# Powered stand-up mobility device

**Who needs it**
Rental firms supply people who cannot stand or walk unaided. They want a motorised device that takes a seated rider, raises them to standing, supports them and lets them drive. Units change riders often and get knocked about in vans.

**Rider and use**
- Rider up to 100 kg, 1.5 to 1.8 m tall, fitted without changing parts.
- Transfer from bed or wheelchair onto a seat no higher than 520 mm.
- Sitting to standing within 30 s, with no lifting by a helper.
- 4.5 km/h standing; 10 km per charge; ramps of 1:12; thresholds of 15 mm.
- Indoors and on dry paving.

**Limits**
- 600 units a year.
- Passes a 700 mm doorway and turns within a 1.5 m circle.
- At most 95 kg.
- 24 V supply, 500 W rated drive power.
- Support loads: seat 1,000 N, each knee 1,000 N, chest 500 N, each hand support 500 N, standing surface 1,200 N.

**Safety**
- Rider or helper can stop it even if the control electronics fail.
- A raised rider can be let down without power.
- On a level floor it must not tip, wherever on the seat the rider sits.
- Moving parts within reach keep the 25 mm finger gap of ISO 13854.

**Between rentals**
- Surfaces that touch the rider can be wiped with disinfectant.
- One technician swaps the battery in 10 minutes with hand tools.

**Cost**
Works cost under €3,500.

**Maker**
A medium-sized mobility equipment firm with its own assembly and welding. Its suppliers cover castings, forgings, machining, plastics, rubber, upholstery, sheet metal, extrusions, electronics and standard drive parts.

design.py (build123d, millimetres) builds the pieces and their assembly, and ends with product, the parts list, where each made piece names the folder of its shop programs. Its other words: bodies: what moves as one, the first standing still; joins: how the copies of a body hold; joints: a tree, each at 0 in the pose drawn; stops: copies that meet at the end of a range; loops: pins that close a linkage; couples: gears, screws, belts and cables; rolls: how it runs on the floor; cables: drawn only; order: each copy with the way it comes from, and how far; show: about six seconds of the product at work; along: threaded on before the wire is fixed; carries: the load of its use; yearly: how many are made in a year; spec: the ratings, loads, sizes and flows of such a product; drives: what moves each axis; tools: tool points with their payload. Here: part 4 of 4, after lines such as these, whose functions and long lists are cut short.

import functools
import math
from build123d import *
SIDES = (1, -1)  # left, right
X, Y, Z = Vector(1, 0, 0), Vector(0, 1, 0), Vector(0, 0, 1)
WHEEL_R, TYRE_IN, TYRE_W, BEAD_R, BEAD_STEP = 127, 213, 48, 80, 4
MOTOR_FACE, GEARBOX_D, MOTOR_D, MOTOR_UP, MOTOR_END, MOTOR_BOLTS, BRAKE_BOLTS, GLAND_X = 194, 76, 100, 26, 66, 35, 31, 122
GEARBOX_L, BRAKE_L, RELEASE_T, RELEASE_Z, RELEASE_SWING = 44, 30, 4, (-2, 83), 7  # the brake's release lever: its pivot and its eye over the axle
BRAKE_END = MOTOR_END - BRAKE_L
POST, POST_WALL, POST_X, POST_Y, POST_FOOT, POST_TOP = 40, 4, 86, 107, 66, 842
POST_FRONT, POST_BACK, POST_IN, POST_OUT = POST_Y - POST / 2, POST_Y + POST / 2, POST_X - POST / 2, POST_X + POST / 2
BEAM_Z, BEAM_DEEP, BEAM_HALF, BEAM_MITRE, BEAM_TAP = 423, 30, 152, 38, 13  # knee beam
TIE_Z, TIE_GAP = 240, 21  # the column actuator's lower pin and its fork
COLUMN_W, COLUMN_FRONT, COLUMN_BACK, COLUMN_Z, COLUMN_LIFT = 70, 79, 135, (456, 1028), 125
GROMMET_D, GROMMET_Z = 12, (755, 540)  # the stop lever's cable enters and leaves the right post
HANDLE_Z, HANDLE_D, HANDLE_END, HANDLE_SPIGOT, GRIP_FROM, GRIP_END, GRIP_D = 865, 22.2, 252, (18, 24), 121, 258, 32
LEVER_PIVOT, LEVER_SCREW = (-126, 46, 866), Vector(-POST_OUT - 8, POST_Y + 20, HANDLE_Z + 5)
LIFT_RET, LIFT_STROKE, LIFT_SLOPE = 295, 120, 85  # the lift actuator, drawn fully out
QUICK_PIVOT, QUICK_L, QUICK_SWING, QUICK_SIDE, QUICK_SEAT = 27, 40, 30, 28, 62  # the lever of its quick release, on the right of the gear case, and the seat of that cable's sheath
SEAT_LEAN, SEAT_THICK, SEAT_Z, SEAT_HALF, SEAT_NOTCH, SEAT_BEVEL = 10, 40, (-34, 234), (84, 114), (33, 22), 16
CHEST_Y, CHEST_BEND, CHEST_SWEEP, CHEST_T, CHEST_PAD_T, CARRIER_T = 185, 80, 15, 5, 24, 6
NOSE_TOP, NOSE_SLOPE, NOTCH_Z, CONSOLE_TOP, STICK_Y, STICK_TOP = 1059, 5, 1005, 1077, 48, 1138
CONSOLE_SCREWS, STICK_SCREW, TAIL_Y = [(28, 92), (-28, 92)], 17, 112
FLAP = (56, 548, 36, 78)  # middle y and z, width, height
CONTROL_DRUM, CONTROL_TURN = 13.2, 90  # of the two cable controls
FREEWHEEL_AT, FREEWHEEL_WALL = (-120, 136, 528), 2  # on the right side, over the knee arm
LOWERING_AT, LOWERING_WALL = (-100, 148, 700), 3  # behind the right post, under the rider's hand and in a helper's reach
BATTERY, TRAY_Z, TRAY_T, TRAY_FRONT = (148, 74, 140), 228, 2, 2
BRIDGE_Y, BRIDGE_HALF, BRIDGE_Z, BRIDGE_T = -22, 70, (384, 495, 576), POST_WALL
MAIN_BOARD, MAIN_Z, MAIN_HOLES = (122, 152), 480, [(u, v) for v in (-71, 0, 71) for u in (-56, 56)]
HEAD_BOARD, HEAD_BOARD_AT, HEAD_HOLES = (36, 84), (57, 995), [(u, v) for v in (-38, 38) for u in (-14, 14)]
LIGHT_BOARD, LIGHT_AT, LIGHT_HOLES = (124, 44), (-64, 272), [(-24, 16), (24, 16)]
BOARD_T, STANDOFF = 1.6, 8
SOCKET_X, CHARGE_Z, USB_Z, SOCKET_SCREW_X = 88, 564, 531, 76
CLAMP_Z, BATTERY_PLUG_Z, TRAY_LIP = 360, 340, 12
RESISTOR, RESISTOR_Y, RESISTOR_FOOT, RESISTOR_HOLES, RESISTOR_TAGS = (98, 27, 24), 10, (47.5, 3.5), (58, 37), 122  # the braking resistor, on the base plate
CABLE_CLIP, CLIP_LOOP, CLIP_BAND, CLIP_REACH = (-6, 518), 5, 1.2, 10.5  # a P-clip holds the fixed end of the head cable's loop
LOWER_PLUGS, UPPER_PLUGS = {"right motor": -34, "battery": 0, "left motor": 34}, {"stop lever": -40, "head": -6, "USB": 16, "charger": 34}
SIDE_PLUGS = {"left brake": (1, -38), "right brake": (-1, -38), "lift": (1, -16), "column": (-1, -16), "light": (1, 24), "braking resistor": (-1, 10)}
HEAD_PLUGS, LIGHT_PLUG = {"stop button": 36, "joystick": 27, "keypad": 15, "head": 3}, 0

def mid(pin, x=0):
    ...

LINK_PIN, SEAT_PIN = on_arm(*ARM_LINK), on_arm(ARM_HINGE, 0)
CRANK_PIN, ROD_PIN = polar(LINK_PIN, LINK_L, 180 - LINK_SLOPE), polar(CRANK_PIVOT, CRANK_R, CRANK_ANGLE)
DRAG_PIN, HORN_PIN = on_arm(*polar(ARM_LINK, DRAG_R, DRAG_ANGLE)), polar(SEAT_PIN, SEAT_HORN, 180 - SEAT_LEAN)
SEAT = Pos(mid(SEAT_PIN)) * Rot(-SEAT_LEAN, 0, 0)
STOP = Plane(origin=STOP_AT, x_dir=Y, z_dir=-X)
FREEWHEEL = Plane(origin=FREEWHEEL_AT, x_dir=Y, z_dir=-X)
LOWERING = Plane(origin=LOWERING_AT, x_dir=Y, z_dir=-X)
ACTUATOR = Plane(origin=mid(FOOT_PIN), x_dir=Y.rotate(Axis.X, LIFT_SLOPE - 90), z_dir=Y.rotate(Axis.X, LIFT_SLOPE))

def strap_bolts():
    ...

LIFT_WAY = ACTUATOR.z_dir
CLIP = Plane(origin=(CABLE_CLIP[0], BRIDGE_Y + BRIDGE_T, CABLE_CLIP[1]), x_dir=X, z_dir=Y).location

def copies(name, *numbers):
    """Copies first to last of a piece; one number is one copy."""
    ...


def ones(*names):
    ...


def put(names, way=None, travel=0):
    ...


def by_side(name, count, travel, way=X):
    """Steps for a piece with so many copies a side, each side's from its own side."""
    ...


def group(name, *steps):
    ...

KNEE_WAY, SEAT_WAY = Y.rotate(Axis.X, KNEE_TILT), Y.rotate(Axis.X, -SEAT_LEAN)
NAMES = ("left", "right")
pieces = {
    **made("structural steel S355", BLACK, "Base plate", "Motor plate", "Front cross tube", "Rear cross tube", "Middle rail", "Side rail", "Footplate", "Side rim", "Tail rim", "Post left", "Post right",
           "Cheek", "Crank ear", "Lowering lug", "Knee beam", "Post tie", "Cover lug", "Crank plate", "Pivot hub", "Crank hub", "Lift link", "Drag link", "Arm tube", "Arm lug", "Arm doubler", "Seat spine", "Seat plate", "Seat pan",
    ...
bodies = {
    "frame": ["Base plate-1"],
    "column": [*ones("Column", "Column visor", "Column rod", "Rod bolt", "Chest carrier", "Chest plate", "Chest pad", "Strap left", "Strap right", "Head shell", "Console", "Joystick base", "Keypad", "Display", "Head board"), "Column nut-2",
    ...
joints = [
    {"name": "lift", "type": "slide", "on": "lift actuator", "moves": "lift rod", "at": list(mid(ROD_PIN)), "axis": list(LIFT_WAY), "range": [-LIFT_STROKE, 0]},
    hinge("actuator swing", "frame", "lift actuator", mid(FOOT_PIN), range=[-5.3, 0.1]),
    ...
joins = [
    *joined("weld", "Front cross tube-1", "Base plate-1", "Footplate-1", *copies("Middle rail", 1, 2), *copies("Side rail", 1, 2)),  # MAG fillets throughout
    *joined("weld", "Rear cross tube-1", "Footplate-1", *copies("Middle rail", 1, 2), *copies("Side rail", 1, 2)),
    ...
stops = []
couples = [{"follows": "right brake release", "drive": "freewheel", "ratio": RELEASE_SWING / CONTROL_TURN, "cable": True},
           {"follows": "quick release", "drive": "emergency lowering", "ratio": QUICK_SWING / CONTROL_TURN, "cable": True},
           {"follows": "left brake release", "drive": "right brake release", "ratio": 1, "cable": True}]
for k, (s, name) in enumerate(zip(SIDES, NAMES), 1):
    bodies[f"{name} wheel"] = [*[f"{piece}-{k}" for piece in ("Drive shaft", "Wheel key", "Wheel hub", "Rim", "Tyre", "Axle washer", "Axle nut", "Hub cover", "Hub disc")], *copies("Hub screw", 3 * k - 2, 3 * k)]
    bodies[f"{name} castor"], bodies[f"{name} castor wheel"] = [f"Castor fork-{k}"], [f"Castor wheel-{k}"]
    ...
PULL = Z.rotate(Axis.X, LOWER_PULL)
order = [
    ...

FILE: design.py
    group("controller", put("Board bridge-1"), put(copies("Grommet", 3, 6), Y, 12), put("Cable clip-1", Y, 15), put("Clip screw-1", Y, 12),
          put(copies("Heat block", 1, 2), -Y, 10), put(copies("Heat block screw", 1, 4), Y, 12), put(copies("Gap pad", 1, 2), -Y, 10),
          put(copies("Standoff", 1, 6), -Y, 10), put("Main board-1", -Y, 20), put(copies("Board screw", 1, 6), -Y, 10)),
    put("@controller", -Y, 40), put(copies("Bridge screw", 1, 4), -Y, 15),
    put("Socket bracket-1", -Y, 20), put(copies("Socket screw", 1, 2), -Y, 15), put("Charging socket-1", -X, 20), put("Charging socket nut-1", X, 15), put("USB socket-1", X, 30), put("USB socket nut-1", -X, 26),
    # Covers; the battery goes in from the front, under the controller and over the lower cover
    *by_side("Cover spacer", 2, 10), {"put": ["Lower cover-1"], "path": [list(PULL * 140), [0, -350, 0]]}, *by_side("Shoulder screw", 2, 15),
    {"put": ["Battery-1"], "path": [[0, 0, TRAY_LIP + 1], [0, -220, 0]]}, group("clamp", put("Battery clamp-1"), put("Battery pad-3", Y, 30), put("Battery pad-4", -Z, 30)),
    put("@clamp", -Y, 120), put(copies("Clamp screw", 1, 2), -Y, 15),
    group("front", put("Front cover-1"), put("Light lens-1", Y, 30), put(copies("Insert", 1, 4), Y, 12), put(copies("Long pillar", 1, 2) + copies("Short pillar", 1, 2), Y, 12), put(copies("Cover stud", 1, 4), Y, 12),
          put("Light board-1", Y, 30), put(copies("Light screw", 1, 2), Y, 12)), put("@front", (-Y).rotate(Axis.X, -6), 260),
    put("Flap-1", X, 25),
    group("rear right", put("Rear cover right-1"), put("Freewheel control-1", X, 30), put("Freewheel nut-1", -X, 15)),
    *[{"put": [cover], "path": [[s * 100, 0, 0], [s * 100, 0, 10]]} for s, cover in zip(SIDES, ("Rear cover left-1", "@rear right"))], *by_side("Rear screw", 4, 40), put("Freewheel handle-1", -X, 15),
    # Wheels
    *[step for k, s in enumerate(SIDES, 1) for step in (
        put(f"Wheel key-{k}", Z, 8), group(f"wheel {k}", put(f"Rim-{k}"), put(f"Wheel hub-{k}", -s * X, 30), put(f"Tyre-{k}", s * X, 50)), put(f"@wheel {k}", s * X, 50), put(f"Axle washer-{k}", s * X, 25), put(f"Axle nut-{k}", s * X, 25),
        put(f"Hub disc-{k}", s * X, 25), put(copies("Hub screw", 3 * k - 2, 3 * k), s * X, 20), put(f"Hub cover-{k}", s * X, 25))],
    # Knee supports
    put(copies("Knee stub", 1, 2), KNEE_WAY, 30),
    *[step for k, name in enumerate(NAMES, 1) for step in (
        group(f"{name} knee", put(f"Knee shell {name}-1"), put(f"Knee plate {name}-1", KNEE_WAY, 20), put(copies("Knee screw", 2 * k - 1, 2 * k), -KNEE_WAY, 10),
              put(copies("Knee sleeve", 4 * k - 3, 4 * k), -KNEE_WAY, 8), put(f"Knee bracket-{k}", -KNEE_WAY, 20), put(copies("Knee bolt", 4 * k - 3, 4 * k), -KNEE_WAY, 14)),
        put(f"@{name} knee", KNEE_WAY, 20), put(copies("Stub screw", 2 * k - 1, 2 * k), KNEE_WAY, 90), put(f"Knee pad {name}-1", KNEE_WAY, 40))],
    # Head
    group("chest", put("Chest plate-1"), put("Chest carrier-1", -Y, 20), put(copies("Standoff", 7, 10), -Y, 10), put("Head board-1", -Y, 20), put(copies("Board screw", 7, 10), -Y, 10),
          *[step for k, (name, (_, way)) in enumerate(zip(NAMES, strap_bolts()), 1) for step in (
              put([f"Strap {name}-1", f"Buckle-{k}"], way, 20), put(f"Strap screw-{k}", way, 12))], put("Chest pad-1", Y, 30)),
    put(copies("Column sleeve", 1, 4), Y, 60), put("@chest", Y, 30), put("Column visor-1", -Y, 20), put(copies("Carrier screw", 1, 4), -Y, 70),
    group("head", put("Head shell-1"), put("Console-1", Z, 20), put(copies("Console screw", 1, 2), -Z, 12),
          put(ones("Stop button", "Stop button head"), STOP.z_dir, 40), put("Stop button nut-1", -STOP.z_dir, 15), put("Stop button contacts-1", -STOP.z_dir, 10),
          put(ones("Joystick base", "Joystick gimbal", "Joystick"), Z, 40), put(copies("Joystick screw", 1, 4), Z, 12), put(ones("Keypad", "Display"), Z, 10)),
    put("@head", -Y, 220), put(copies("Head screw", 1, 6), -Y, 40),
]


def lead(d, finish, *corners, body="frame", bend=3.3):
    """Points of a cable along straights, with a bend of so many diameters' radius at each corner."""
    points = [Vector(corner) for corner in corners]
    ways = [(b - a).normalized() for a, b in zip(points, points[1:])]
    through = [(points[0], ways[0])]
    for corner, a, b in zip(points[1:], ways, ways[1:]):
        reach = bend * d * math.tan(math.radians(a.get_angle(b)) / 2)
        through += [(corner - a * reach, a), (corner + b * reach, b)]
    return {"d": d, "finish": finish, "through": [[body, list(point), list(way)] for point, way in (*through, (points[-1], ways[-1]))]}


def spliced(*lengths):
    """A cable that hangs free from body to body."""
    return {**lengths[0], "through": [point for length in lengths for point in length["through"]]}


PLUG_Y, PLUG_IN, SHEATH = BRIDGE_Y - STANDOFF - BOARD_T - 4, 2, "black rubber"
OVER, HEAD_PLUG_Y, MOTOR_TOP = BRIDGE_Z[2] + 16, CHEST_Y - STANDOFF - BOARD_T - 7, WHEEL_R + MOTOR_UP + MOTOR_D / 2 + 7
BOWDEN, RELEASE_EYE = FREEWHEEL.from_local_coords((-CONTROL_DRUM, 22, -FREEWHEEL_WALL - 5)), WHEEL_R + RELEASE_Z[1]
LIFT_GLAND, LOWERING_CABLE = ACTUATOR.from_local_coords((-45, 0, 12)), LOWERING.from_local_coords((-CONTROL_DRUM, 22, -LOWERING_WALL - 5))
QUICK_SHEATH, QUICK_EYE = (ACTUATOR.from_local_coords((u - QUICK_L, QUICK_SIDE, z)) for u, z in ((2, QUICK_SEAT), (0, QUICK_PIVOT)))


def lowering_run(d, finish):
    """Down behind the right post and the knee beam, and through the cheek's window to the actuator, in bends of 40 mm radius."""
    return [lead(d, finish, LOWERING_CABLE, LOWERING_CABLE - Z * 14, (-78, 133, 620), (-76, 134, 580), (-76, 163, 470), (-76, 163, 385), (-52, 165, 340), (-42, 183, 314), bend=40 / d),
            lead(d, finish, QUICK_SHEATH + LIFT_WAY * 40, QUICK_SHEATH, body="lift actuator")]


def lower_plug(name, aside=0):
    return Vector(LOWER_PLUGS[name] + aside, PLUG_Y, MAIN_Z - MAIN_BOARD[1] / 2 + PLUG_IN)


def over_bridge(name, behind):
    """From a plug on the board's upper edge, over the bridge."""
    x = UPPER_PLUGS[name]
    return (x, PLUG_Y, MAIN_Z + MAIN_BOARD[1] / 2 - PLUG_IN), (x, PLUG_Y, OVER), (x, behind, OVER)


def down_side(name, out, to):
    """From a plug on the board's side edge, out and down."""
    side, v = SIDE_PLUGS[name]
    return (side * (MAIN_BOARD[0] / 2 - PLUG_IN), PLUG_Y, MAIN_Z + v), (side * out, PLUG_Y, MAIN_Z + v), (side * out, PLUG_Y, to)


def head_plug(name, y=HEAD_PLUG_Y):
    return HEAD_BOARD_AT[0], y, HEAD_BOARD_AT[1] + HEAD_PLUGS[name]


# Rails: VBAT, 24 V (29.4 full) from the battery through the 40 A fuse F1; VM, 24 V behind the 70 A relay K1, which the controller keeps under 40 A by the motors' measured currents and duties;
#        AUX, 24 V, 1.6 A through the 3 A fuse F3 and the stop button on the head, which is also the main switch;
#        COIL, 24 V, 0.8 A from AUX through the stop lever, for K1's coil, the brakes and VM's precharge; 12 V from COIL for the gate drivers, and 5 V from AUX for head board and joystick,
#        each by a step-down converter that bears 60 V; 3.3 V on each board.
# Braking resistor: when a full or cold pack refuses charge, a comparator fed from VM itself switches 3.3 ohms across VM at 31.6 V and off at 30.5 V: 9.6 A, 300 W, against 110 W down 5 degrees; VH plug, 2 x 1.5 mm2.
#        It lies with paste on a bare patch of the base plate, and the frame takes its heat. The suppressor D1 starts at 33.3 V and holds spikes to 48.4 V, which all parts on the bus bear.
# Wheel motors: 13 A rated, 26 A peak each, from a synchronous H-bridge (5 W at the peak, into the heat block, with a thermistor), XT60 plugs, 2 x 2.5 mm2.
#        A shunt in the lead gives 50 mV an ampere; from that, the duty and VM the controller works out the speed, as wheelchairs without encoders do.
# Brakes: 0.33 A each from COIL through a 1 A fuse (F4, F5) and Q2, with their release switches, which block driving, to the controller, 4 x 0.34 mm2.
# Lift actuator: 4 A from a third H-bridge through the 6.3 A fuse F6, its shunt gives 250 mV an ampere, its potentiometer goes to an analogue input, 2 x 1 + 3 x 0.25 mm2.
#        The seat is lowered only for transfer, on level ground with the castors trailing: the controller lowers it only after 200 mm of forward travel, which swings them back, and not on a slope,
#        and it blocks reversing while the seat is down, and the wheels under a rider who isn't raised. Without power, the red handle lowers it through the actuator's quick release.
# Column actuator: 1.5 A from a DRV8871, which limits it to 2 A, 2 x 0.34 mm2, on a three-way XH plug that no other lead has.
# Stop button (it latches) and stop lever: either NC contact takes the supply from K1's coil, the gate drivers and the brakes, so all drives stop and the brakes close without the controller.
#        K1 closes again only once VM has been seen to fall 2 V under VBAT and the joystick stands in neutral: the chopper's supply bleeds VM by 2 V in 0.3 s, and the precharge through D10 and R15
#        holds it 14% or more under VBAT, so only a welded K1 keeps the two level. The lever's lead is 2 x 0.34 mm2.
# Light: 0.06 A from AUX through Q3. Charger: 29.4 V, 3 A to VBAT through the 5 A fuse F2 and the diode D5, its third pin blocks driving. USB charger: 0.5 A from AUX through the self-resetting fuse F7.
# Head board: 5 V, RS-485 and the stop button's loop through the column, 6 x 0.25 mm2; it reads joystick and keys, and runs the display. The main board biases the idle bus to 0.24 V, and a TVS array guards the pair at each plug.
# Joystick: two opposed Hall outputs an axis, 6 x 0.14 mm2, divided so that 0 to 5 V stays in the converter's range; an output outside 0.3 to 4.7 V, or a pair whose sum is 0.3 V off 5 V, stops the drives.
# The leads of joystick, keypad, stop button and light lie in loops, so that they are plugged with their cover standing off.
# The leads that hang in front of the battery are bundled with cable ties, which are left out
cables = [
    *[lead(4.5, finish, (s * 3.6, TRAY_FRONT - 8, BATTERY_PLUG_Z), (s * 3.6, PLUG_Y, BATTERY_PLUG_Z), lower_plug("battery", s * 3.6)) for s, finish in zip(SIDES, ("red plastic", "black plastic"))],
    *[lead(7, SHEATH, lower_plug(f"{name} motor"), lower_plug(f"{name} motor") - Z * 46, (s * 60, -14, 300), (s * GLAND_X, 0, 226), (s * GLAND_X, 0, MOTOR_TOP)) for s, name in zip(SIDES, NAMES)],
    *[lead(4.5, SHEATH, *down_side(f"{name} brake", 77, 400), (s * 77, -22, 350), (s * 77, -22, 240), (s * (BRAKE_END + 10), -14, 212), (s * (BRAKE_END + 10), -14, WHEEL_R + MOTOR_UP + 35.5)) for s, name in zip(SIDES, NAMES)],
    spliced(lead(6, SHEATH, *down_side("lift", 85, 340), (20, -36, 260), (12, -30, 190), (0, 100, 150)), lead(6, SHEATH, LIFT_GLAND - LIFT_WAY * 4, LIFT_GLAND, body="lift actuator")),
    lead(4.5, SHEATH, *down_side("column", 85, 330), (-10, -36, 260), (-10, -36, 190), (-10, 60, 190), (-35.5, POST_Y, 190), (-35.5, POST_Y, TIE_Z + 8)),
    lead(3.5, SHEATH, *down_side("light", 76, 0)[:2], (76, -48, 470), (72, -52, 310), (-50, -56, 310), (-50, -58, 350), (LIGHT_PLUG, LIGHT_AT[0] - 5, 350), (LIGHT_PLUG, LIGHT_AT[0] - 5, LIGHT_AT[1] + LIGHT_BOARD[1] / 2 - PLUG_IN)),
    *[lead(3, finish, *[Vector(corner) + Vector(4, 0, s * 2) for corner in down_side("braking resistor", 84, 0)[:2]], (-84 + s * 2, 30, 460), (-86 + s * 2, 62, 400), (-86 + s * 2, 62, 78 + s * 2),
           (s * (RESISTOR_TAGS / 2 + 22), 48, 78), (s * (RESISTOR_TAGS / 2 + 22), RESISTOR_Y, 78), (s * RESISTOR_TAGS / 2, RESISTOR_Y, POST_FOOT + RESISTOR[2] / 2))
      for s, finish in zip(SIDES, ("red rubber", "black rubber"))],
    lead(5, SHEATH, *over_bridge("charger", 14), (34, FLAP[0], CHARGE_Z), (SOCKET_X - TRAY_T - 12, FLAP[0], CHARGE_Z)),
    lead(4, SHEATH, *over_bridge("USB", 2), (36, FLAP[0], USB_Z), (SOCKET_X - 24, FLAP[0], USB_Z)),
    lead(3, SHEATH, *[STOP.from_local_coords((0, 0, -deep)) for deep in (28, 60)], (-14, 126, 1038), (-66, 140, 1038), (-66, 166, 1038), (20, 166, 1038), head_plug("stop button", 140), head_plug("stop button"), body="column"),
    lead(3.5, SHEATH, *over_bridge("stop lever", 10), (-50, 70, GROMMET_Z[1]), (-50, POST_Y, GROMMET_Z[1]), (-POST_X, POST_Y, GROMMET_Z[1]), (-POST_X, POST_Y, GROMMET_Z[0]),
         (LEVER_SCREW.X, POST_Y, GROMMET_Z[0]), (LEVER_SCREW.X, POST_Y, HANDLE_Z - 15.5)),
    spliced(lead(CLIP_LOOP, SHEATH, *over_bridge("head", 4), (CABLE_CLIP[0], 4, 568), *[(CLIP * Pos(0, 0, CLIP_BAND + CLIP_LOOP / 2)).position + Z * up for up in (12, -12)]),
            lead(CLIP_LOOP, SHEATH, (25, 88, COLUMN_Z[0] - 20), (25, 88, COLUMN_Z[1] + 22), (63, 102, COLUMN_Z[1] + 22), (66, 112, head_plug("head")[2]), head_plug("head"), body="column")),
    lead(4, SHEATH, (0, STICK_Y, CONSOLE_TOP - 30), (0, STICK_Y, 1026), (46, 64, 1026), (46, 126, 1026), (46, 126, 962), (46, 152, 962), head_plug("joystick", 152), head_plug("joystick"), body="column"),
    lead(1, "#c8892a plastic", (0, TAIL_Y, CONSOLE_TOP), (0, TAIL_Y, 1050), (-55, 122, 1050), (-55, 155, 1050), (70, 155, 1050), (70, 158, head_plug("keypad")[2]), head_plug("keypad", 160), head_plug("keypad"), body="column"),
    # The freewheel control's Bowden cable: from the handle's drum to the right lever, and its bare wire on to the left one
    spliced(lead(5, SHEATH, BOWDEN + Z * 22, BOWDEN + Z * 21, body="freewheel"),
            lead(5, SHEATH, BOWDEN, (-POST_OUT - 3.5, BOWDEN.Y, BEAM_Z), (-POST_OUT - 3.5, BOWDEN.Y, RELEASE_EYE), (-POST_OUT - 3.5, 0, RELEASE_EYE), (-MOTOR_END, 0, RELEASE_EYE), bend=8),
            lead(5, SHEATH, (-BRAKE_END - 8, 0, RELEASE_EYE), (-BRAKE_END, 0, RELEASE_EYE), body="right brake release")),
    spliced(*[lead(1.5, "steel", (x, 0, RELEASE_EYE), (x + RELEASE_T, 0, RELEASE_EYE), body=f"{name} brake release") for name, x in (("right", -BRAKE_END), ("left", BRAKE_END - RELEASE_T))]),
    # The lowering control's Bowden cable: the sheath from the control's ferrule to its seat on the actuator, and the wire in it from the handle's drum to the quick release
    spliced(*lowering_run(5, SHEATH)),
    spliced(lead(1.5, "steel", LOWERING_CABLE + Z * 22, LOWERING_CABLE + Z * 21, body="lowering handle"), *lowering_run(1.5, "steel"),
            lead(1.5, "steel", QUICK_EYE + LIFT_WAY * 5, QUICK_EYE, body="quick release")),
]

product = {
    "name": "Standing mobility robot",
    "yearly": 600,
    "pieces": pieces, "bodies": bodies, "joins": joins, "joints": joints, "stops": stops, "couples": couples, "order": order, "cables": cables,
    "loops": [{"between": between, "at": list(mid(pin)), "axis": [1, 0, 0]} for between, pin in ((["lift rod", "crank"], ROD_PIN), (["link", "arm"], LINK_PIN), (["drag links", "link"], DRAG_PIN))],
    "drives": [*[{"joint": f"{name} wheel", "by": [f"Gearmotor-{k}", f"Drive shaft-{k}"], "rated": 22, "peak": 44, "speed": 564, "brake": True} for k, name in enumerate(NAMES, 1)],
               # The actuators have no brake but their self-locking screws
               {"joint": "lift", "by": ones("Lift actuator", "Lift rod"), "rated": 6000, "peak": 6000, "speed": 5, "brake": True},
               {"joint": "column height", "by": ones("Column actuator", "Column rod"), "rated": 1500, "peak": 1500, "speed": 6, "brake": True}],
    "tools": [{"on": "Seat pad-1", "at": list((SEAT * Pos(0, -SEAT_THICK, 105)).position), "payload_kg": 100}],
    "rolls": {"along": [0, -1, 0], "wheels": [*[[f"{name} wheel", f"Tyre-{k}"] for k, name in enumerate(NAMES, 1)], *[[f"{name} castor roll", f"Castor wheel-{k}"] for k, name in enumerate(NAMES, 1)]]},
    "carries": [{"on": ["Footplate-1"], "newtons": 1200}, {"on": ["Seat pad-1"], "newtons": 1000}],
    "show": [{"move": {"lift": -LIFT_STROKE}, "seconds": 1.5}, {"move": {"lift": 0, "column height": COLUMN_LIFT}, "seconds": 2}, {"light": True, "move": {"joystick drive": 15}, "seconds": 0.4},
             {"move": {"roll": 500}, "seconds": 1.8}, {"move": {"joystick drive": 0, "column height": 0, "left castor swivel": 40, "right castor swivel": 40}, "seconds": 1}],
    "spec": {"size": [520, 850, 1135], "grams": 85000, "volts": 24, "watts": 500,
             "work": [{"drive": "lift", "by": "motor", "out": "arm", "travel": 73, "newtons": 420000, "rated": 6000}],
             "loads": [*[{"on": f"Knee plate {name}-1", "newtons": 1000, "way": [0, -1, 0]} for name in NAMES], {"on": "Seat pan-1", "newtons": 1000, "way": list(SEAT_WAY)},
                       {"on": "Chest plate-1", "newtons": 500, "way": [0, -1, 0]}, {"on": "Handle-1", "newtons": 500, "way": [0, 0, -1]}]},
}
